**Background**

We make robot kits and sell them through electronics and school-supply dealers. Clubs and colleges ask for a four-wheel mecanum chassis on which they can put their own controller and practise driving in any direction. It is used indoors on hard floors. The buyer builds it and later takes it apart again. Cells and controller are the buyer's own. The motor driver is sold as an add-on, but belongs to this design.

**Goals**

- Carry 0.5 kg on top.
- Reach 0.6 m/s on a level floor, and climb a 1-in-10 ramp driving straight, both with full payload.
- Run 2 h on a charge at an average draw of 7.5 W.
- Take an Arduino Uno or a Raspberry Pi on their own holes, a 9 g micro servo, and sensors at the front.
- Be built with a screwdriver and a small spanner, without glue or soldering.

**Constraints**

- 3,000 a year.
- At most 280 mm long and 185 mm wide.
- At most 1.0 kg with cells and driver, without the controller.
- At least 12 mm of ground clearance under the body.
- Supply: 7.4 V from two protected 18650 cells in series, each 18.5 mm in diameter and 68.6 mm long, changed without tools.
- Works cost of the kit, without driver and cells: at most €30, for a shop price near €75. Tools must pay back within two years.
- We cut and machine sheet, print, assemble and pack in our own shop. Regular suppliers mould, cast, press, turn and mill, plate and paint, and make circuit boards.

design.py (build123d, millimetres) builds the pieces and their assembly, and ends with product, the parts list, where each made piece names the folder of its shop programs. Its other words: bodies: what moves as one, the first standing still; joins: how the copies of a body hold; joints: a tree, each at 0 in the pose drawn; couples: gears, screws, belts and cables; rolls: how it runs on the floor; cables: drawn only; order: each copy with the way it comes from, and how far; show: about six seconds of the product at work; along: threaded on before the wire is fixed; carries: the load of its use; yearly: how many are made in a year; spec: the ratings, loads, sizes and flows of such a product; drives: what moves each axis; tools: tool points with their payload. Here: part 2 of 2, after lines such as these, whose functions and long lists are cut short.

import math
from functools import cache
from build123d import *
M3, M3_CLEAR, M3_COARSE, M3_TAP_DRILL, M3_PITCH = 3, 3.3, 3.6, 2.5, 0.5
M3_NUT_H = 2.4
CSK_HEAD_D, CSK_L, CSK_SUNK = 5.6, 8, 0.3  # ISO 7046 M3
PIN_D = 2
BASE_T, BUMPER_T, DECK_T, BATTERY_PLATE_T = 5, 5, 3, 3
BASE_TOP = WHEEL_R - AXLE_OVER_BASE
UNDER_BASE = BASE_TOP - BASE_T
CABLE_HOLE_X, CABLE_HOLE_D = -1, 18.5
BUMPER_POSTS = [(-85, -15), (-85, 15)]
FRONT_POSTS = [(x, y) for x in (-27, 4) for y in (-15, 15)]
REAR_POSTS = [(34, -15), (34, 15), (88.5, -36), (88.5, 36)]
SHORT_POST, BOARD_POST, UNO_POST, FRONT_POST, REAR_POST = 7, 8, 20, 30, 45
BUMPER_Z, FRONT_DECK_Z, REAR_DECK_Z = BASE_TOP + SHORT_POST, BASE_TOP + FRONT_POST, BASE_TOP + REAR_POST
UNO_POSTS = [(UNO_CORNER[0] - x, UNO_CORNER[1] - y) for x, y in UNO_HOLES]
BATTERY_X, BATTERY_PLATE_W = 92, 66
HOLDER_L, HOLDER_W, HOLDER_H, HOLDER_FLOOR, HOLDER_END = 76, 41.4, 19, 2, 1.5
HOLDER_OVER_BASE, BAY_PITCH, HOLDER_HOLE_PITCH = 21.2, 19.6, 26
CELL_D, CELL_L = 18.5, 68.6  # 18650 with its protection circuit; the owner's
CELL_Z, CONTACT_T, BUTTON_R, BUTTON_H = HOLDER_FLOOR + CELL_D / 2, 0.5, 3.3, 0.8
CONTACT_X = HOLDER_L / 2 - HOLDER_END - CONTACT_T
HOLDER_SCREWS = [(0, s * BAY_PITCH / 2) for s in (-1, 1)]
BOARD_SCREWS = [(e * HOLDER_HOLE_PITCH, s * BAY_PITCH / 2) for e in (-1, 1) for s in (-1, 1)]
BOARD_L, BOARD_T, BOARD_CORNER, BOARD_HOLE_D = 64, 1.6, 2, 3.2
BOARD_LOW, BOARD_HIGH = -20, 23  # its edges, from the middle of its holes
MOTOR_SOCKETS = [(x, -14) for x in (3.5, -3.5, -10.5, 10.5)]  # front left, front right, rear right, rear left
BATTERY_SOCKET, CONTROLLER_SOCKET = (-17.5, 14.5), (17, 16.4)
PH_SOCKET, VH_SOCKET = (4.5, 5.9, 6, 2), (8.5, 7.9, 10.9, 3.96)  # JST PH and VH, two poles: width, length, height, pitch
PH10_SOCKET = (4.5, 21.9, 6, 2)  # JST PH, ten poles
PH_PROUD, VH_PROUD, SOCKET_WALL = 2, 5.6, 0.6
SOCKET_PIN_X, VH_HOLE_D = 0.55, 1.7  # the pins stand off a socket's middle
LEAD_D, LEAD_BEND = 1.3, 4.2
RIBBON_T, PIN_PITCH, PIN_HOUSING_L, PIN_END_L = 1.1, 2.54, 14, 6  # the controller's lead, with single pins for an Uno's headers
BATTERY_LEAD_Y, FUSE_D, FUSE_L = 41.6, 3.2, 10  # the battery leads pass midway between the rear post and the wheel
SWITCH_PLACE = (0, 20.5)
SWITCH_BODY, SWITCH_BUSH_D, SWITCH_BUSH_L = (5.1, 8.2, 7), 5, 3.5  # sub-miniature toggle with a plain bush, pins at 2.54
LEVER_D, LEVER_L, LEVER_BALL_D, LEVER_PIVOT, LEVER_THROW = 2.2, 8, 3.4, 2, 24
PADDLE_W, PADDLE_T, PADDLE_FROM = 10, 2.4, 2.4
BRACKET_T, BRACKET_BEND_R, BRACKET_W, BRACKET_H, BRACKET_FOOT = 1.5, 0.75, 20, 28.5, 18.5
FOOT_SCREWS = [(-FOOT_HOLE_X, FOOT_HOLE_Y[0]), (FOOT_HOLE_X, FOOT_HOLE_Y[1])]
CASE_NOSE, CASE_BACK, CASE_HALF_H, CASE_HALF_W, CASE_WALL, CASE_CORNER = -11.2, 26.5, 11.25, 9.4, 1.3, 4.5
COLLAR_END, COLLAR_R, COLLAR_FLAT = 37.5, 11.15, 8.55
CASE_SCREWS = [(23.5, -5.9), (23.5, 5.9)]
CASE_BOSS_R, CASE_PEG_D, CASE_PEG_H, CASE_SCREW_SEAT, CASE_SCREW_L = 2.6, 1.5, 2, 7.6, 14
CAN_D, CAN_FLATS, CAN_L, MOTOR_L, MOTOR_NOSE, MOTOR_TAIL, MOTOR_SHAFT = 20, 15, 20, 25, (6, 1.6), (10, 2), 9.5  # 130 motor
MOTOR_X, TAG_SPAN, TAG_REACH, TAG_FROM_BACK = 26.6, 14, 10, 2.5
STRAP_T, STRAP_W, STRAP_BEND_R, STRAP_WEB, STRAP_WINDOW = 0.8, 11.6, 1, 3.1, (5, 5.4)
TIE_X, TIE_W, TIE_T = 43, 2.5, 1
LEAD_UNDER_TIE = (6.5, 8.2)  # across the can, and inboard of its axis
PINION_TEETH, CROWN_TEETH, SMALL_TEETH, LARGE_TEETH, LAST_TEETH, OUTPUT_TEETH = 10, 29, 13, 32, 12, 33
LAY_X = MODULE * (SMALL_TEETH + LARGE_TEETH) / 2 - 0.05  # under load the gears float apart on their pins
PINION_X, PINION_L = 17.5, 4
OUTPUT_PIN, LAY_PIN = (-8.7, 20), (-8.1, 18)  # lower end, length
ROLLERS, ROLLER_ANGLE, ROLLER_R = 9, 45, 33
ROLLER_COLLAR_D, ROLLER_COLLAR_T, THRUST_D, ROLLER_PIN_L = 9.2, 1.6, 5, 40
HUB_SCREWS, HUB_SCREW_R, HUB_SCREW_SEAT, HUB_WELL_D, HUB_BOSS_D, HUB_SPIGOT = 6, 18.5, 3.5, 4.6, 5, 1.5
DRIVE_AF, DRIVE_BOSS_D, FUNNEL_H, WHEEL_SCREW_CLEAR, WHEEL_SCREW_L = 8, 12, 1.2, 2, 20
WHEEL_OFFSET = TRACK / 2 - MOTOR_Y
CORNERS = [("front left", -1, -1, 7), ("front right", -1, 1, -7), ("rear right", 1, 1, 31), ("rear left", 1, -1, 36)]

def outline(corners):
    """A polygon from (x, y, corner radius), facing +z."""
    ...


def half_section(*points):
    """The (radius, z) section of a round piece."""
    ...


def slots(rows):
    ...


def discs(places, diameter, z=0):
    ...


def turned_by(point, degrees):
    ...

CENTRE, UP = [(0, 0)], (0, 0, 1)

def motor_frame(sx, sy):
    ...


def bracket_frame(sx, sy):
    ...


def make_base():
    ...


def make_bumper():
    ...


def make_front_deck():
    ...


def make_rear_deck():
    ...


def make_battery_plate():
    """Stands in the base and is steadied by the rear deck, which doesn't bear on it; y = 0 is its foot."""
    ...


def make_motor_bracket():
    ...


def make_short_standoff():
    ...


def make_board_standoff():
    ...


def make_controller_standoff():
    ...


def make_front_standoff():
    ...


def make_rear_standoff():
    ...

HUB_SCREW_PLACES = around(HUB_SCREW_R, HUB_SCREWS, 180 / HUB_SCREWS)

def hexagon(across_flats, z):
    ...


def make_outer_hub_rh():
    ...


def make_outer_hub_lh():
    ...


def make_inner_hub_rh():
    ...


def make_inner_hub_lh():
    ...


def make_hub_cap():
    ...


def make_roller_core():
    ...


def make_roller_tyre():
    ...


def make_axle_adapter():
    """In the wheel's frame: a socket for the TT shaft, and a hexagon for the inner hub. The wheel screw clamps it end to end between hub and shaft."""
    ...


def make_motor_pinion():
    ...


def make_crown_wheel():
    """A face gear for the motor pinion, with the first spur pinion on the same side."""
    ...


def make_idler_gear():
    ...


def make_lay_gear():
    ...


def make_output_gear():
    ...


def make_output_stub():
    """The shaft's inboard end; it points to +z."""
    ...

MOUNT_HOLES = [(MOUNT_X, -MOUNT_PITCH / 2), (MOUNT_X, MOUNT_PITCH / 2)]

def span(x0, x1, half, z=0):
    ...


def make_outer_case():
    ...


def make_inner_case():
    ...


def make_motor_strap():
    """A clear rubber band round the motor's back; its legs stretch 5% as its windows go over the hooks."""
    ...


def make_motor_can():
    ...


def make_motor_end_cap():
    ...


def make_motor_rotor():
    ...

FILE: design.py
# ---------------------------------------------------------------- Other bought parts

def make_cable_tie():
    """Drawn tight round can, strap and both leads, whose pull it keeps off the tags; its head is inboard."""
    corner, lead = Vector(STRAP_W / 2, COLLAR_FLAT + STRAP_T), Vector(LEAD_UNDER_TIE) + Vector(LEAD_D / 2, LEAD_D / 2)
    on_can = lambda p: turned_by(p.normalized() * CAN_D / 2, -math.degrees(math.acos(CAN_D / 2 / p.length)))
    with BuildSketch() as bundle:
        with BuildLine():
            low = on_can(corner)
            ThreePointArc((low.X, -low.Y), (CAN_D / 2, 0), on_can(lead))
            Polyline(on_can(lead), lead, corner, (0, corner.Y))
            Polyline((low.X, -low.Y), (corner.X, -corner.Y), (0, -corner.Y))
            mirror(about=Plane.YZ)
        make_face()
    with BuildPart() as tie:
        with BuildSketch():
            offset(bundle.sketch, TIE_T)
            add(bundle.sketch, mode=Mode.SUBTRACT)
        extrude(amount=TIE_W / 2, both=True)
        with Locations((0, corner.Y + 1.7, 0)):
            Box(4.4, 3.4, 4.4)
    return tie.part


def cross_recess(top, size):
    with BuildPart() as recess:
        revolve(half_section((0, top - 0.6 * size), (0.12 * size, top - 0.6 * size), (size / 2, top + 0.01), (0, top + 0.01)))
        with BuildSketch(Plane.XY.offset(top)):
            Rectangle(size, 0.24 * size)
            Rectangle(0.24 * size, size)
        extrude(amount=size, both=True, mode=Mode.INTERSECT)
    return recess.part


def pan_screw(diameter, length, head_d, head_h, tip_d, tip_l):
    with BuildPart() as screw:
        with BuildSketch(Plane.XZ):
            with BuildLine():
                Polyline((0.3 * head_d, head_h), (0, head_h), (0, -length), (tip_d / 2, -length), (diameter / 2, tip_l - length), (diameter / 2, 0), (head_d / 2, 0), (head_d / 2, 0.45 * head_h))
                RadiusArc((head_d / 2, 0.45 * head_h), (0.3 * head_d, head_h), -0.6 * head_h)
            make_face()
        revolve()
        add(cross_recess(head_h, 0.52 * head_d), mode=Mode.SUBTRACT)
    return screw.part


def make_m3_screw(length):
    return pan_screw(M3, length, 5.6, 2.4, 2.3, 0.36)


def make_hub_screw():
    return pan_screw(2.2, 9.5, 4.2, 1.83, 0.4, 1.76)


def make_thin_screw(length):
    return pan_screw(1.7, length, 3.2, 1.41, 0.3, 1.36)


def make_holder_screw():
    with BuildPart() as screw:
        revolve(half_section((0, 0), (0, -CSK_L), (M3 / 2 - 0.3, -CSK_L), (M3 / 2, 0.3 - CSK_L), (M3 / 2, (M3 - CSK_HEAD_D) / 2 - 0.2), (CSK_HEAD_D / 2, -0.2), (CSK_HEAD_D / 2, 0)))
        add(cross_recess(0, 2.9), mode=Mode.SUBTRACT)
    return screw.part


def make_nut():
    with BuildPart() as nut:
        extrude(hexagon(5.5, 0), M3_NUT_H)
        revolve(half_section((M3 / 2, 0), (2.7, 0), (3.3, 0.4), (3.3, M3_NUT_H - 0.4), (2.7, M3_NUT_H), (M3 / 2, M3_NUT_H)), mode=Mode.INTERSECT)
    return nut.part


def make_pin(length):
    with BuildPart() as pin:
        extrude(discs(CENTRE, PIN_D), length)
        chamfer(pin.edges().filter_by(GeomType.CIRCLE), 0.2)
    return pin.part


def make_battery_holder():
    """Open tray for two cells, with clips on its side walls."""
    room, bay = HOLDER_L - 2 * HOLDER_END, BAY_PITCH / 2 + CELL_D / 2 + 0.15
    with BuildPart() as holder:
        with BuildSketch(Plane.YZ):
            add(outline([(-HOLDER_W / 2, 0, 0.5), (HOLDER_W / 2, 0, 0.5), (HOLDER_W / 2, HOLDER_H, 6), (-HOLDER_W / 2, HOLDER_H, 6)]))
        extrude(amount=HOLDER_L / 2, both=True)
        extrude(span(-room / 2, room / 2, bay, HOLDER_FLOOR), HOLDER_H, mode=Mode.SUBTRACT)
        extrude(span(-room / 2, room / 2, HOLDER_W, CELL_Z + 1), HOLDER_H, mode=Mode.SUBTRACT)
        with BuildSketch(Plane.YZ.offset(-31), Plane.YZ.offset(10)):
            for s in (-1, 1):
                Polygon((s * bay, CELL_Z + 1), (s * HOLDER_W / 2, CELL_Z + 1), (s * (HOLDER_W / 2 - 0.2), CELL_Z + 5.2), (s * (bay + 0.1), CELL_Z + 5.2),
                        (s * (bay - 0.65), CELL_Z + 3.8), (s * (bay - 0.65), CELL_Z + 3.2), align=None)
        extrude(amount=21)
        with BuildSketch(Plane.XZ):
            half = [(CONTACT_X, HOLDER_FLOOR), (CONTACT_X, HOLDER_H - 4), (32, HOLDER_H - 4), (24, 10)]
            Polygon(*half, *[(-x, z) for x, z in reversed(half)], align=None)
        extrude(amount=0.45, both=True)
        extrude(discs(HOLDER_SCREWS + BOARD_SCREWS, 3.2), HOLDER_FLOOR, mode=Mode.SUBTRACT)
        extrude(discs(HOLDER_SCREWS + BOARD_SCREWS, CSK_HEAD_D + 0.4 + 2 * CSK_SUNK, HOLDER_FLOOR), -1.5 - CSK_SUNK, taper=45, mode=Mode.SUBTRACT)
        with Locations(*[(e * HOLDER_L / 2, s * BAY_PITCH / 2, CELL_Z) for e in (-1, 1) for s in (-1, 1)]):
            Cylinder(1.5, 2 * HOLDER_END, rotation=(0, 90, 0), mode=Mode.SUBTRACT)
    return holder.part


def make_holder_terminal():
    """An eyelet through the holder's end; its button meets a cell's plus, or holds a spring."""
    with BuildPart() as terminal:
        out = CONTACT_T + HOLDER_END
        revolve(half_section((0, -BUTTON_H), (BUTTON_R, -BUTTON_H), (BUTTON_R, 0), (4, 0), (4, CONTACT_T), (1.5, CONTACT_T), (1.5, out), (2.3, out),
                             (2.3, out + CONTACT_T), (0, out + CONTACT_T)))
    return terminal.part


def make_holder_link():
    with BuildPart() as link:
        extrude(slots([(0, 0, 8.4, BAY_PITCH + 8.4)]), CONTACT_T)
        with GridLocations(0, BAY_PITCH, 1, 2):
            add(make_holder_terminal())
    return link.part


def make_holder_spring():
    length = 2 * CONTACT_X - BUTTON_H - CELL_L
    with BuildPart() as spring:
        revolve(half_section((BUTTON_R, 0), (4, 0), (4, BUTTON_H), (2.8, length), (2.1, length), (BUTTON_R, BUTTON_H)))
    return spring.part


def make_cell():
    radius = CELL_D / 2
    with BuildPart() as cell:
        revolve(half_section((0, 0), (radius - 0.4, 0), (radius, 0.5), (radius, CELL_L - 1.7), (radius - 0.4, CELL_L - 1.2), (3.3, CELL_L - 1.2), (3.3, CELL_L), (0, CELL_L)))
    return cell.part


def make_driver_board():
    with BuildPart() as board:
        with BuildSketch():
            with Locations((0, (BOARD_LOW + BOARD_HIGH) / 2)):
                RectangleRounded(BOARD_L, BOARD_HIGH - BOARD_LOW, BOARD_CORNER)
            with Locations(*BOARD_SCREWS):
                Circle(BOARD_HOLE_D / 2, mode=Mode.SUBTRACT)
            with Locations((BATTERY_SOCKET[0] + SOCKET_PIN_X, BATTERY_SOCKET[1])):
                with GridLocations(0, VH_SOCKET[3], 1, 2):
                    Circle(VH_HOLE_D / 2, mode=Mode.SUBTRACT)
        extrude(amount=BOARD_T)
    return board.part


def make_socket(width, length, height, pitch):
    with BuildPart() as socket:
        extrude(span(-width / 2, width / 2, length / 2), height)
        extrude(span(SOCKET_WALL - width / 2, width / 2 - SOCKET_WALL, length / 2 - SOCKET_WALL, height), 1.5 - height, mode=Mode.SUBTRACT)
        extrude(span(0, width, pitch / 4, height), -3, mode=Mode.SUBTRACT)
    return socket.part


def make_plug(width, length, height, pitch, proud):
    with BuildPart() as plug:
        extrude(span(SOCKET_WALL - width / 2, width / 2 - SOCKET_WALL, length / 2 - SOCKET_WALL, height), 1.5 - height)
        extrude(span(0, width / 2, pitch / 4, height), -3)
        extrude(span(-width / 2, width / 2, length / 2, height), proud)
    return plug.part


def make_lead_fuse():
    """Soldered straight to the holder's plus eyelet, at z = 0; its sleeved body points to +x."""
    rise = BATTERY_LEAD_Y - HOLDER_L / 2 - CONTACT_T
    with BuildPart() as fuse:
        extrude(discs(CENTRE, FUSE_D), 0.6, taper=45)
        extrude(discs(CENTRE, LEAD_D), rise)
        with Locations((FUSE_L / 2 - 1, 0, rise)):
            Cylinder(FUSE_D / 2, FUSE_L, rotation=(0, 90, 0))
    return fuse.part


def make_controller_pins():
    """The ten single pins at the end of the controller's lead, bundled; the lead enters at z = 0."""
    with BuildPart() as ends:
        extrude(span(-PIN_PITCH, PIN_PITCH, 2.5 * PIN_PITCH), PIN_HOUSING_L)
        with BuildSketch(Plane.XY.offset(PIN_HOUSING_L)):
            with GridLocations(PIN_PITCH, PIN_PITCH, 2, 5):
                Rectangle(0.64, 0.64)
        extrude(amount=PIN_END_L)
    return ends.part


def make_main_switch():
    """z = 0 stands on the board; the lever swings about x."""
    width, length, height = SWITCH_BODY
    with BuildPart() as switch:
        extrude(span(-width / 2, width / 2, length / 2), height)
        extrude(discs(CENTRE, SWITCH_BUSH_D, height), SWITCH_BUSH_L)
        extrude(discs(CENTRE, LEVER_BALL_D + 0.1, height + SWITCH_BUSH_L), LEVER_PIVOT - SWITCH_BUSH_L - LEVER_BALL_D / 2 - 0.05, mode=Mode.SUBTRACT)
    return switch.part


def make_switch_lever():
    """A flat paddle, square to its throw; the key that keeps it from turning is inside the switch."""
    with BuildPart() as lever:
        Sphere(LEVER_BALL_D / 2)
        extrude(discs(CENTRE, LEVER_D), PADDLE_FROM)
        extrude(span(-PADDLE_W / 2, PADDLE_W / 2, PADDLE_T / 2, PADDLE_FROM), LEVER_L - PADDLE_FROM)
        fillet(lever.faces().sort_by(Axis.Z)[-1].edges(), 1)
    return lever.part


# ---------------------------------------------------------------- Places

FLIP = Rot(180, 0, 0)
MOTORS = [motor_frame(sx, sy) for _, sx, sy, _ in CORNERS]
BRACKETS = [bracket_frame(sx, sy) for _, sx, sy, _ in CORNERS]
HANDS = [sx * sy for _, sx, sy, _ in CORNERS]
SHAFTS = [motor * Rot(0, 0, corner[3]) for motor, corner in zip(MOTORS, CORNERS)]
WHEELS = [shaft * Pos(0, 0, WHEEL_OFFSET) for shaft in SHAFTS]
ROLLER_PLACES = [wheel * Rot(0, 0, 360 * k / ROLLERS) * Pos(ROLLER_R, 0, 0) * Rot(-hand * ROLLER_ANGLE, 0, 0) for wheel, hand in zip(WHEELS, HANDS) for k in range(ROLLERS)]
CAN = Location(Plane((MOTOR_X, 0, 0), x_dir=(0, 1, 0), z_dir=(-1, 0, 0)))
STRAP = Location(Plane((MOTOR_X + MOTOR_L + STRAP_T, 0, 0), x_dir=(0, 0, 1), z_dir=(-1, 0, 0)))
BATTERY_PLATE = Location(Plane((BATTERY_X - BATTERY_PLATE_T / 2, 0, BASE_TOP), x_dir=(0, 1, 0), z_dir=(1, 0, 0)))
HOLDER = BATTERY_PLATE * Pos(0, HOLDER_OVER_BASE, BATTERY_PLATE_T)
PLATE_FRONT = BATTERY_PLATE * Pos(0, HOLDER_OVER_BASE, 0) * Rot(0, 180, 0)
BOARD = PLATE_FRONT * Pos(0, 0, BOARD_POST)
BAYS = [HOLDER * Pos(0, s * BAY_PITCH / 2, CELL_Z) * Rot(0, 90 * s, 0) for s in (-1, 1)]  # z runs from a cell's minus to its plus
TERMINALS = [HOLDER * Pos(CONTACT_X, s * BAY_PITCH / 2, CELL_Z) * Rot(0, 90, 0) for s in (-1, 1)]
MOTOR_PLUGS = [BOARD * Pos(x, y, BOARD_T) for x, y in MOTOR_SOCKETS]
BATTERY_PLUG = BOARD * Pos(*BATTERY_SOCKET, BOARD_T)
SWITCH, CONTROLLER_PLUG = (BOARD * Pos(x, y, BOARD_T) * Rot(0, 0, 90) for x, y in (SWITCH_PLACE, CONTROLLER_SOCKET))
FUSE = Location(Plane((TERMINALS[1] * Pos(0, 0, 2 * CONTACT_T + HOLDER_END)).position, x_dir=(-1, 0, 0), z_dir=(0, 1, 0)))
LEVER = SWITCH * Pos(0, 0, SWITCH_BODY[2] + LEVER_PIVOT) * Rot(-LEVER_THROW / 2, 0, 0)  # off: a toggle closes the pin that its lever leans away from
CONTROLLER_PINS = Pos(CABLE_HOLE_X, 0, FRONT_DECK_Z + DECK_T - PIN_HOUSING_L - PIN_END_L)  # stowed in the front deck's hole


def gear_places(motor, turn):
    """Lay gear, idler, crown wheel and motor pinion, in mesh with an output gear at that turn."""
    lay = 180 + 180 / LAST_TEETH - turn * OUTPUT_TEETH / LAST_TEETH
    idler = 180 / SMALL_TEETH - (lay - 180) * LARGE_TEETH / SMALL_TEETH
    crown = 180 + 180 / SMALL_TEETH - idler * LARGE_TEETH / SMALL_TEETH
    pinion = 180 / PINION_TEETH + crown * CROWN_TEETH / PINION_TEETH
    return (motor * Pos(LAY_X, 0, 0) * Rot(0, 0, lay), motor * Rot(0, 0, idler), motor * Pos(LAY_X, 0, 0) * Rot(0, 0, crown),
            motor * Location(Plane((PINION_X, 0, 0), x_dir=(0, 0, -1), z_dir=(1, 0, 0))) * Rot(0, 0, pinion))


LAY_GEARS, IDLERS, CROWNS, PINIONS = zip(*[gear_places(motor, corner[3]) for motor, corner in zip(MOTORS, CORNERS)])

if __name__ == "__main__":
    outer_hubs, inner_hubs = {1: make_outer_hub_rh(), -1: make_outer_hub_lh()}, {1: make_inner_hub_rh(), -1: make_inner_hub_lh()}
    bracket, cap, core, tyre, adapter = make_motor_bracket(), make_hub_cap(), make_roller_core(), make_roller_tyre(), make_axle_adapter()
    short_post, uno_post, front_post, rear_post = make_short_standoff(), make_controller_standoff(), make_front_standoff(), make_rear_standoff()
    board_post = make_board_standoff()
    outer_case, inner_case, strap, tie = make_outer_case(), make_inner_case(), make_motor_strap(), make_cable_tie()
    output_gear, stub, lay_gear, idler, crown, pinion = make_output_gear(), make_output_stub(), make_lay_gear(), make_idler_gear(), make_crown_wheel(), make_motor_pinion()
    can, end_cap, rotor = make_motor_can(), make_motor_end_cap(), make_motor_rotor()
    roller_pin, output_pin, lay_pin = make_pin(ROLLER_PIN_L), make_pin(OUTPUT_PIN[1]), make_pin(LAY_PIN[1])
    m3 = {length: make_m3_screw(length) for length in (5, 8, 10, 25)}
    hub_screw, wheel_screw, case_screw, holder_screw, nut = make_hub_screw(), make_thin_screw(WHEEL_SCREW_L), make_thin_screw(CASE_SCREW_L), make_holder_screw(), make_nut()
    terminal, spring, cell, socket, plug = make_holder_terminal(), make_holder_spring(), make_cell(), make_socket(*PH_SOCKET), make_plug(*PH_SOCKET, PH_PROUD)
    assembly = Compound(children=[
        Pos(0, 0, UNDER_BASE) * make_base(),  # Base-1
        Pos(0, 0, BUMPER_Z) * make_bumper(),  # Bumper-1
        Pos(0, 0, FRONT_DECK_Z) * make_front_deck(),  # Front deck-1
        Pos(0, 0, REAR_DECK_Z) * make_rear_deck(),  # Rear deck-1
        BATTERY_PLATE * make_battery_plate(),  # Battery plate-1
        *[place * bracket for place in BRACKETS],  # Motor bracket
        *[Pos(x, y, BASE_TOP) * short_post for x, y in BUMPER_POSTS],  # Short standoff
        *[PLATE_FRONT * Pos(x, y) * board_post for x, y in BOARD_SCREWS],  # Board standoff
        *[Pos(x, y, FRONT_DECK_Z + DECK_T) * uno_post for x, y in UNO_POSTS],  # Controller standoff
        *[Pos(x, y, BASE_TOP) * front_post for x, y in FRONT_POSTS],  # Front standoff
        *[Pos(x, y, BASE_TOP) * rear_post for x, y in REAR_POSTS],  # Rear standoff
        *[place * outer_case for place in MOTORS],  # Outer case
        *[place * FLIP * inner_case for place in MOTORS],  # Inner case
        *[place * output_gear for place in SHAFTS],  # Output gear
        *[place * FLIP * stub for place in SHAFTS],  # Output stub
        *[place * Pos(0, 0, OUTPUT_PIN[0]) * output_pin for place in SHAFTS],  # Output pin
        *[place * Pos(LAY_X, 0, LAY_PIN[0]) * lay_pin for place in MOTORS],  # Lay pin
        *[place * lay_gear for place in LAY_GEARS],  # Lay gear
        *[place * idler for place in IDLERS],  # Idler gear
        *[place * crown for place in CROWNS],  # Crown wheel
        *[place * pinion for place in PINIONS],  # Motor pinion
        *[place * CAN * can for place in MOTORS],  # Motor can
        *[place * CAN * end_cap for place in MOTORS],  # Motor end cap
        *[place * Pos(0, 0, MOTOR_X - PINION_X) * FLIP * rotor for place in PINIONS],  # Motor rotor
        *[place * STRAP * strap for place in MOTORS],  # Motor strap
        *[place * CAN * Pos(0, 0, MOTOR_X - TIE_X) * tie for place in MOTORS],  # Cable tie
        *[place * Pos(x, y, CASE_SCREW_SEAT) * case_screw for place in MOTORS for x, y in CASE_SCREWS],  # Case screw
        *[place * outer_hubs[1] for place, hand in zip(WHEELS, HANDS) if hand > 0],  # Outer hub RH
        *[place * outer_hubs[-1] for place, hand in zip(WHEELS, HANDS) if hand < 0],  # Outer hub LH
        *[place * FLIP * inner_hubs[1] for place, hand in zip(WHEELS, HANDS) if hand > 0],  # Inner hub RH
        *[place * FLIP * inner_hubs[-1] for place, hand in zip(WHEELS, HANDS) if hand < 0],  # Inner hub LH
        *[place * cap for place in WHEELS],  # Hub cap
        *[place * adapter for place in WHEELS],  # Axle adapter
        *[place * core for place in ROLLER_PLACES],  # Roller core
        *[place * tyre for place in ROLLER_PLACES],  # Roller tyre
        *[place * Pos(0, 0, -ROLLER_PIN_L / 2) * roller_pin for place in ROLLER_PLACES],  # Roller pin
        *[place * FLIP * Pos(x, y, HUB_SCREW_SEAT) * hub_screw for place in WHEELS for x, y in HUB_SCREW_PLACES],  # Hub screw
        *[place * wheel_screw for place in WHEELS],  # Wheel screw
        *[place * Pos(x, y, BRACKET_T) * m3[10] for place in BRACKETS for x, y in FOOT_SCREWS],  # Base screw
        *[place * Pos(x, y, -BASE_T) * FLIP * nut for place in BRACKETS for x, y in FOOT_SCREWS],  # Nut
        *[place * Pos(x, y, CASE_HALF_W + BRACKET_T) * m3[25] for place in MOTORS for x, y in MOUNT_HOLES],  # Motor screw
        *[place * Pos(x, y, -CASE_HALF_W) * FLIP * nut for place in MOTORS for x, y in MOUNT_HOLES],  # Nut
        *[Pos(x, y, UNDER_BASE) * FLIP * m3[10] for x, y in FRONT_POSTS + REAR_POSTS],  # Base screw
        *[Pos(x, y, FRONT_DECK_Z) * FLIP * m3[8] for x, y in UNO_POSTS],  # Deck screw
        *[Pos(x, y, FRONT_DECK_Z + DECK_T) * m3[8] for x, y in FRONT_POSTS],  # Deck screw
        *[Pos(x, y, REAR_DECK_Z + DECK_T) * m3[8] for x, y in REAR_POSTS],  # Deck screw
        *[Pos(x, y, UNDER_BASE) * FLIP * m3[8] for x, y in BUMPER_POSTS],  # Deck screw
        *[Pos(x, y, BUMPER_Z + BUMPER_T) * m3[8] for x, y in BUMPER_POSTS],  # Deck screw
        HOLDER * make_battery_holder(),  # Battery holder-1
        HOLDER * Pos(-CONTACT_X, 0, CELL_Z) * Rot(0, -90, 0) * make_holder_link(),  # Holder link-1
        *[place * terminal for place in TERMINALS],  # Holder terminal
        *[place * Pos(0, 0, -CONTACT_X) * spring for place in BAYS],  # Holder spring
        *[place * Pos(0, 0, CONTACT_X - BUTTON_H - CELL_L) * cell for place in BAYS],  # Cell
        *[HOLDER * Pos(x, y, HOLDER_FLOOR - CSK_SUNK) * holder_screw for x, y in HOLDER_SCREWS + BOARD_SCREWS],  # Holder screw
        *[PLATE_FRONT * Pos(x, y) * nut for x, y in HOLDER_SCREWS],  # Nut
        BOARD * make_driver_board(),  # Driver board-1
        *[BOARD * Pos(x, y, BOARD_T) * m3[5] for x, y in BOARD_SCREWS],  # Board screw
        *[place * socket for place in MOTOR_PLUGS],  # Motor socket
        *[place * plug for place in MOTOR_PLUGS],  # Motor plug
        BATTERY_PLUG * make_socket(*VH_SOCKET),  # Battery socket-1
        BATTERY_PLUG * make_plug(*VH_SOCKET, VH_PROUD),  # Battery plug-1
        FUSE * make_lead_fuse(),  # Lead fuse-1
        CONTROLLER_PLUG * make_socket(*PH10_SOCKET),  # Controller socket-1
        CONTROLLER_PLUG * make_plug(*PH10_SOCKET, PH_PROUD),  # Controller plug-1
        CONTROLLER_PINS * make_controller_pins(),  # Controller pins-1
        SWITCH * make_main_switch(),  # Main switch-1
        LEVER * make_switch_lever(),  # Switch lever-1
    ])


# ---------------------------------------------------------------- Product

def at(place, x=0, y=0, z=0):
    return [round(v, 4) for v in (place * Pos(x, y, z)).position]


def way(place, x=0, y=0, z=0):
    return [round(v, 6) for v in (place * Pos(x, y, z)).position - place.position]


def copies(piece, first, count):
    return [f"{piece}-{first + k}" for k in range(count)]


def put(names, direction=None, travel=30, **more):
    step = {"put": [names] if isinstance(names, str) else names, **more}
    return {**step, "from": direction, "travel": travel} if direction else step


def made(name, material, finish):
    return {name: {"folder": name.lower().replace(" ", "_"), "material": material, "finish": finish}}


LEFT, RIGHT, ABOVE, BELOW, AHEAD, BEHIND = [0, -1, 0], [0, 1, 0], [0, 0, 1], [0, 0, -1], [-1, 0, 0], [1, 0, 0]
AXLE = LEFT
MOTOR_UNIT = "TT gearmotor: 130 brushed DC motor 6 V 2 W with 48:1 gearbox, gears and journals greased for life"
HOLDER_UNIT, SWITCH_UNIT = "battery holder 2 x 18650 in series", "sub-miniature toggle switch SPDT with paddle lever, for board mounting, 3 A 28 V DC"
PH_UNIT, VH_UNIT = "JST PH connector, 2 poles, 2 A", "JST VH connector, 2 poles, 10 A"
PH10_UNIT = "JST PH connector, 10 poles, 2 A"
BLACK, BLUE, YELLOW, WHITE = "#111114 plastic", "#1748cf plastic", "#f2c80f plastic", "#f1efe8 plastic"

pieces = {}
for name in ("Base", "Bumper", "Front deck", "Rear deck", "Battery plate"):
    pieces |= made(name, "acrylic", BLACK)
for name in ("Short standoff", "Board standoff", "Controller standoff", "Front standoff", "Rear standoff"):
    pieces |= made(name, "brass C360", "brass")

for name in ("Outer hub RH", "Outer hub LH", "Inner hub RH", "Inner hub LH"):
    pieces |= made(name, "ABS", BLUE)
for name, material, finish, grams in [
        ("Outer case", "ABS", YELLOW, 3.4), ("Inner case", "ABS", YELLOW, 3.5), ("Output gear", "acetal (POM)", WHITE, 0.9), ("Output stub", "acetal (POM)", WHITE, 0.4),
        ("Lay gear", "acetal (POM)", WHITE, 0.5), ("Idler gear", "acetal (POM)", WHITE, 0.7), ("Crown wheel", "acetal (POM)", WHITE, 0.6), ("Motor pinion", "acetal (POM)", WHITE, 0.1),
        ("Output pin", "bearing steel 100Cr6", "steel", 0.5), ("Lay pin", "bearing steel 100Cr6", "steel", 0.4), ("Case screw", "cold-heading steel C10C", "zinc steel", 0.3),
        ("Motor can", "steel DC01", "zinc steel", 10), ("Motor end cap", "PA6", "black plastic", 1.5), ("Motor rotor", "steel C45", "steel", 5.5), ("Motor strap", "TPU", "clear", 0.6)]:
    pieces[name] = {"bought": MOTOR_UNIT, "material": material, "finish": finish, "grams": grams}
pieces["Case screw"]["threads"] = [{"male": True, "d": 1.7, "pitch": -0.7, "from": [0, 0, 0], "to": [0, 0, -CASE_SCREW_L]}]
pieces |= made("Motor bracket", "steel DC01", "blackened steel") | made("Hub cap", "ABS", "chrome") | made("Axle adapter", "PA6", "light grey plastic")
pieces |= made("Roller core", "PA6", WHITE) | made("Roller tyre", "TPE", "#2b2b2d plastic") | made("Driver board", "FR4", BLACK)
pieces["Hub cap"]["set"] = True
pieces |= {
    "Cable tie": {"bought": "nylon cable tie 2.5 x 100", "material": "PA6", "finish": "#e4e4e6 plastic", "grams": 0.3, "flexible": True},
    # Each roller pin gets a film of plastic-safe silicone grease with PTFE before its roller goes on; the two hubs shut it in
    "Roller pin": {"bought": f"ISO2338 {PIN_D}x{ROLLER_PIN_L}"},
    "Hub screw": {"bought": "TAPPING 2.2x9.5"},
    "Wheel screw": {"bought": f"TAPPING 1.7x{WHEEL_SCREW_L}"},
    "Motor screw": {"bought": "ISO7045 M3x25"},
    "Base screw": {"bought": "ISO7045 M3x10"},
    "Deck screw": {"bought": "ISO7045 M3x8"},
    "Board screw": {"bought": "ISO7045 M3x5"},
    "Holder screw": {"bought": f"cross-recessed countersunk screw ISO 7046 M3x{CSK_L}", "material": "bolt steel 23MnB4", "finish": "zinc steel", "grams": 0.5,
                     "threads": [{"male": True, "d": M3, "pitch": M3_PITCH, "from": [0, 0, -1.5], "to": [0, 0, -CSK_L]}]},
    "Nut": {"bought": "ISO4032 M3"},
    "Battery holder": {"bought": HOLDER_UNIT, "material": "PP", "finish": "#1d1d20 plastic", "grams": 11},
    "Holder link": {"bought": HOLDER_UNIT, "material": "steel DC01", "finish": "nickel", "grams": 0.8},
    "Holder terminal": {"bought": HOLDER_UNIT, "material": "brass C260", "finish": "nickel", "grams": 0.4},
    "Holder spring": {"bought": HOLDER_UNIT, "material": "spring steel", "finish": "nickel", "grams": 0.4},
    "Cell": {"bought": "protected 18650 lithium-ion cell 3.7 V 2600 mAh, 8 A", "material": "steel DC01", "finish": "black plastic", "grams": 47},
    "Motor socket": {"bought": PH_UNIT + ", header", "material": "PA6", "finish": WHITE, "grams": 0.2},
    "Motor plug": {"bought": PH_UNIT + ", plug", "material": "PA6", "finish": WHITE, "grams": 0.2},
    "Battery socket": {"bought": VH_UNIT + ", header", "material": "PA6", "finish": WHITE, "grams": 0.7},
    "Battery plug": {"bought": VH_UNIT + ", plug", "material": "PA6", "finish": WHITE, "grams": 0.8},
    "Controller socket": {"bought": PH10_UNIT + ", header", "material": "PA6", "finish": WHITE, "grams": 0.7},
    "Controller plug": {"bought": PH10_UNIT + ", plug", "material": "PA6", "finish": WHITE, "grams": 0.7},
    "Controller pins": {"bought": "ten single-pin plugs, pitch 2.54, on a ribbon lead", "material": "PA6", "finish": "black plastic", "grams": 1.5},
    "Lead fuse": {"bought": "axial fuse 7 A 125 V, in heat-shrink sleeve", "material": "PVC", "finish": "black plastic", "grams": 0.3},
    "Main switch": {"bought": SWITCH_UNIT, "material": "PBT-GF30", "finish": "black plastic", "grams": 1},
    "Switch lever": {"bought": SWITCH_UNIT, "material": "PA6", "finish": "black plastic", "grams": 0.4},
}

bodies, joints, couples, drives, joins, rolling = {"frame": ["Base-1"]}, [], [], [], [], []
gearmotor_steps, wheel_steps = [], []
for k, (corner, sx, sy, _) in enumerate(CORNERS):
    n, motor, wheel = k + 1, MOTORS[k], WHEELS[k]
    outer, inner = (f"{side} hub {'RH' if HANDS[k] > 0 else 'LH'}-{HANDS[:n].count(HANDS[k])}" for side in ("Outer", "Inner"))
    hub_screws, case_screws = copies("Hub screw", HUB_SCREWS * k + 1, HUB_SCREWS), copies("Case screw", 2 * k + 1, 2)
    cores, tyres, pins = (copies(f"Roller {part}", ROLLERS * k + 1, ROLLERS) for part in ("core", "tyre", "pin"))
    out, inboard, can_way = way(motor, z=1), way(motor, z=-1), way(motor, x=1)

    bodies[f"{corner} wheel"] = [outer, inner, *[f"{p}-{n}" for p in ("Hub cap", "Axle adapter", "Wheel screw", "Output gear", "Output stub", "Output pin")], *hub_screws, *pins]
    joints.append({"name": f"{corner} wheel", "type": "hinge", "on": "frame", "moves": f"{corner} wheel", "at": at(motor), "axis": AXLE})
    train = [("lay gear", [f"Lay gear-{n}"], LAY_X, AXLE, -OUTPUT_TEETH / LAST_TEETH), ("idler", [f"Idler gear-{n}"], 0, AXLE, -LARGE_TEETH / SMALL_TEETH),
             ("crown wheel", [f"Crown wheel-{n}"], LAY_X, AXLE, -LARGE_TEETH / SMALL_TEETH),
             ("rotor", [f"Motor pinion-{n}", f"Motor rotor-{n}"], MOTOR_X, way(motor, x=-sy), CROWN_TEETH / PINION_TEETH)]
    last, last_copy = f"{corner} wheel", f"Output gear-{n}"
    for stage, parts, x, axis, ratio in train:
        name = f"{corner} {stage}"
        bodies[name] = parts
        joints.append({"name": name, "type": "hinge", "on": "frame", "moves": name, "at": at(motor, x), "axis": axis})
        couples.append({"follows": name, "drive": last, "ratio": ratio, "between": [parts[0], last_copy]})
        last, last_copy = name, parts[0]
    # 5 ohm, 5.2 mN m/A, 0.15 A and 9,600 rpm free at 6 V; gearing 48.3 x 0.66. Rated: 0.33 A.
    # It stalls at 1.2 A and 0.17 N m. The laden wheel slips first, at 0.08 N m on the floor and 0.11 at the last gear (46 MPa in its teeth).
    drives.append({"joint": f"{corner} wheel", "by": [f"Motor can-{n}", f"Motor rotor-{n}"], "rated": 0.03, "peak": 0.08, "speed": 1190})
    rolling.append([f"{corner} wheel", *tyres])
    joins += [[f"Cable tie-{n}", f"Motor can-{n}", "tie"], [f"Hub cap-{n}", outer, "stake"]]

    unit = [f"{piece}-{n}" for piece, entry in pieces.items() if entry.get("bought") == MOTOR_UNIT and piece != "Case screw"] + case_screws
    gearmotor_steps += [
        {"group": f"{corner} gearmotor", "steps": [put(unit), put(f"Cable tie-{n}", in_place="tied")]},
        put(f"@{corner} gearmotor", path=[way(motor, z=-4), [0, 0, 40]]),
        put(copies("Motor screw", 2 * k + 1, 2), out), put(copies("Nut", 9 + 2 * k, 2), inboard, 6)]

    roller_groups, pin_steps, roller_steps = [], [], []
    for j, (core_copy, tyre_copy, pin_copy) in enumerate(zip(cores, tyres, pins)):
        name, place = f"{corner} roller {j + 1}", ROLLER_PLACES[ROLLERS * k + j]
        bodies[name] = [core_copy, tyre_copy]
        joints.append({"name": name, "type": "hinge", "on": f"{corner} wheel", "moves": name, "at": at(place), "axis": way(place, z=1)})
        joins.append([tyre_copy, core_copy, "overmould"])
        roller_groups.append({"group": name, "steps": [put(core_copy), put(tyre_copy, way(place, z=1), 36)]})
        pin_steps.append(put(pin_copy, way(place, z=1), 10))
        roller_steps.append(put(f"@{name}", way(place, z=1), 45))
    wheel_steps += [
        *roller_groups,
        {"group": f"{corner} capped hub", "steps": [put(outer), put(f"Hub cap-{n}", out, 15)]},
        {"group": f"{corner} wheel", "steps": [put(inner), *pin_steps, *roller_steps, put(f"@{corner} capped hub", out), put(hub_screws, inboard, 25)]},
        put(f"Axle adapter-{n}", out, 12), put(f"@{corner} wheel", out), put(f"Wheel screw-{n}", out, 42)]

joins += [[f"Motor socket-{n}", "Driver board-1", "solder"] for n in range(1, 5)] + [[f"Motor plug-{n}", f"Motor socket-{n}", "press"] for n in range(1, 5)]
for lead in ("Battery", "Controller"):
    joins += [[f"{lead} socket-1", "Driver board-1", "solder"], [f"{lead} plug-1", f"{lead} socket-1", "press"]]
joins += [["Main switch-1", "Driver board-1", "solder"], ["Lead fuse-1", "Holder terminal-2", "solder"], *[[f"Holder terminal-{n}", "Battery holder-1", "crimp"] for n in (1, 2)]]
joins += [[f"Cell-{n}", "Battery holder-1", "snap"] for n in (1, 2)]
joins += [["Holder spring-1", "Holder terminal-1", "crimp"], ["Holder spring-2", "Holder link-1", "crimp"]]

bodies["switch lever"] = ["Switch lever-1"]
joints.append({"name": "main switch", "type": "hinge", "on": "frame", "moves": "switch lever", "at": at(LEVER), "axis": way(SWITCH, x=1), "range": [0, LEVER_THROW],
               "holds_by": ["Switch lever-1", "Main switch-1"]})

order = [
    put("Base-1"), put(copies("Motor bracket", 1, 4), ABOVE), put(copies("Base screw", 1, 8), ABOVE), put(copies("Nut", 1, 8), BELOW, 10),
    *gearmotor_steps,
    put(copies("Short standoff", 1, 2) + copies("Front standoff", 1, 4) + copies("Rear standoff", 1, 4), ABOVE),
    put(copies("Base screw", 9, 8) + copies("Deck screw", 13, 2), BELOW, 12), put("Bumper-1", ABOVE), put(copies("Deck screw", 15, 2), ABOVE, 12),
    {"group": "driver", "steps": [put("Driver board-1"), put(copies("Motor socket", 1, 4) + ["Battery socket-1", "Controller socket-1"], AHEAD, 10),
                                  put(["Main switch-1", "Switch lever-1"], AHEAD, 10)]},
    {"group": "battery", "steps": [
        put(["Battery holder-1", "Holder link-1", *copies("Holder terminal", 1, 2), *copies("Holder spring", 1, 2)]), put("Lead fuse-1", RIGHT, 5), put("Battery plate-1", AHEAD),
        put(copies("Holder screw", 1, 6), BEHIND), put(copies("Nut", 17, 2) + copies("Board standoff", 1, 4), AHEAD, 10),
        put("@driver", AHEAD), put(copies("Board screw", 1, 4), AHEAD, 10)]},
    put("@battery", ABOVE, 55), put(copies("Motor plug", 1, 4), AHEAD, 25), put(["Battery plug-1", "Controller plug-1"], AHEAD, 12),
    put("Controller pins-1", ABOVE, 20),
    {"group": "front deck", "steps": [put("Front deck-1"), put(copies("Controller standoff", 1, 4), ABOVE), put(copies("Deck screw", 1, 4), BELOW, 10)]},
    put("@front deck", ABOVE), put(copies("Deck screw", 5, 4), ABOVE), put("Rear deck-1", ABOVE), put(copies("Deck screw", 9, 4), ABOVE, 10),
    *wheel_steps,
    put(copies("Cell", 1, 2), BEHIND, 25)]

# Supply: two 18650 cells in series, 7.4 V, each with its own cut-off against short circuit and deep discharge. A 7 A fuse on the holder's plus eyelet guards its
#   red and black lead (0.5 mm2) to J1 (10 A). The main switch SW1 works the transistor Q17, which cuts all drives. D2 trips the cut-offs if the cells are reversed.
# Motor rail: 1.1 A at the rated torque, 5.5 A while all four start or stall. Each motor has a gate driver and an H-bridge of four MOSFETs (5.8 A), pulsed to 6 V
#   (80% at 7.4 V), and a resettable fuse of its own, which holds 0.35 A and opens by 0.7 A: a stall ends within seconds.
#   Front left: U1, F1, J2. Front right: U2, F2, J3. Rear right: U3, F3, J4. Rear left: U4, F4, J5. Each has a red and a black lead (0.25 mm2) from its tags.
# Controller: the ten-way ribbon from J6 takes four PWM and four direction lines from an Uno's pins, and feeds its VIN (0.5 A, F5) through D3, so that its USB
#   supply can't reach the motors. A Raspberry Pi needs a supply of its own. With the ribbon off or broken all wheels brake. Nothing on the board has a program.
#   The PWM lines run at 20 kHz or more (an Uno's pins 3, 9, 10 and 11, at 31 kHz): the bridges brake in each pause, and slower pulses heat the motors' fuses.
RED_LEAD, BLACK_LEAD = "#c81e28 plastic", "black plastic"
cables = []
for k, (_, sx, sy, _) in enumerate(CORNERS):
    can_place, to_axle, inboard = MOTORS[k] * CAN, [sx, 0, 0], [0, -sy, 0]
    for up, colour in ((1, RED_LEAD), (-1, BLACK_LEAD)):
        side, tie_z = up * sx * sy, MOTOR_X - TIE_X
        tag = at(can_place, side * TAG_SPAN / 2, TAG_REACH - LEAD_D / 2, TAG_FROM_BACK - MOTOR_L + 1)
        tied = at(can_place, side * LEAD_UNDER_TIE[0], LEAD_UNDER_TIE[1], tie_z)
        bend = at(can_place, side * LEAD_UNDER_TIE[0], LEAD_UNDER_TIE[1] + LEAD_BEND, tie_z + LEAD_BEND)
        pole = at(MOTOR_PLUGS[k], 0, up * PH_SOCKET[3] / 2, PH_SOCKET[2] + PH_PROUD)
        if sx < 0:
            lane = [[tied[0], bend[1] - sy * LEAD_BEND, bend[2]], [-3, sy * 9, bend[2]], [25, sy * 8, pole[2]], [50, pole[1], pole[2]]]
        else:
            lane = [[30, pole[1], bend[2]], [50, pole[1], pole[2]]]
        cables.append({"d": LEAD_D, "finish": colour, "through": [
            ["frame", tag, to_axle], ["frame", tied, to_axle], ["frame", bend, inboard], *[["frame", point, BEHIND] for point in (*lane, pole)]]})
minus = at(TERMINALS[0], z=2 * CONTACT_T + HOLDER_END + LEAD_D / 2)
starts = [[minus, [BATTERY_X + 3, BATTERY_LEAD_Y, minus[2] + 3]], [at(FUSE, FUSE_L - 1, 0, BATTERY_LEAD_Y - FUSE.position.Y)]]
for start, colour, side in zip(starts, (BLACK_LEAD, RED_LEAD), (-1, 1)):
    pole = at(BATTERY_PLUG, 0, side * VH_SOCKET[3] / 2, VH_SOCKET[2] + VH_PROUD)
    cables.append({"d": LEAD_D, "finish": colour, "through": [
        *[["frame", point, AHEAD] for point in (*start, [72, BATTERY_LEAD_Y - 0.5, pole[2]])], ["frame", [56, 26, pole[2]], LEFT], ["frame", pole, BEHIND]]})
# The ribbon's loop along the base pays out the 90 mm that reach an Uno's headers
ribbon_z, ribbon_top = (BASE_TOP + 1.5, CONTROLLER_PINS.position.Z - LEAD_BEND), at(CONTROLLER_PLUG, z=PH10_SOCKET[2] + PH_PROUD)
cables.append({"d": RIBBON_T, "finish": "#55565a plastic", "through": [
    ["frame", ribbon_top, AHEAD], ["frame", [45, -6, 52], AHEAD], ["frame", [5, 0, ribbon_z[0]], AHEAD], ["frame", [-46, 0, ribbon_z[0]], AHEAD],
    ["frame", [-50, 0, sum(ribbon_z) / 2], ABOVE], ["frame", [-46, 0, ribbon_z[1]], BEHIND], ["frame", [CABLE_HOLE_X - LEAD_BEND, 0, ribbon_z[1]], BEHIND],
    ["frame", at(CONTROLLER_PINS), ABOVE]]})

product = {
    "name": "Four-wheel mecanum robot chassis",
    "yearly": 3000,
    "pieces": pieces,
    "bodies": bodies,
    "joins": joins,
    "joints": joints,
    "couples": couples,
    "drives": drives,
    "rolls": {"along": AHEAD, "wheels": rolling},
    "tools": [{"on": "Front deck-1", "at": [-12, 0, FRONT_DECK_Z + DECK_T], "payload_kg": 0.5}],
    "carries": [{"on": ["Front deck-1", "Rear deck-1"], "newtons": 5}],
    "cables": cables,
    "order": order,
    "show": [{"move": {"main switch": LEVER_THROW}, "seconds": 0.3}, {"move": {"roll": 300}, "seconds": 2}, {"move": {"roll": -150}, "seconds": 2.5},
             {"move": {"roll": 0}, "seconds": 1.2}, {"move": {"main switch": 0}, "seconds": 0.3}],
    # Mass: an estimate, 705 g for the bare chassis, 94 g for the cells and 40 g for the driver with its switch, posts, plugs and leads.
    "spec": {"size": [275.6, 165, 80], "grams": 839, "volts": 7.4, "watts": 7.5, "run_hours": 2},
}
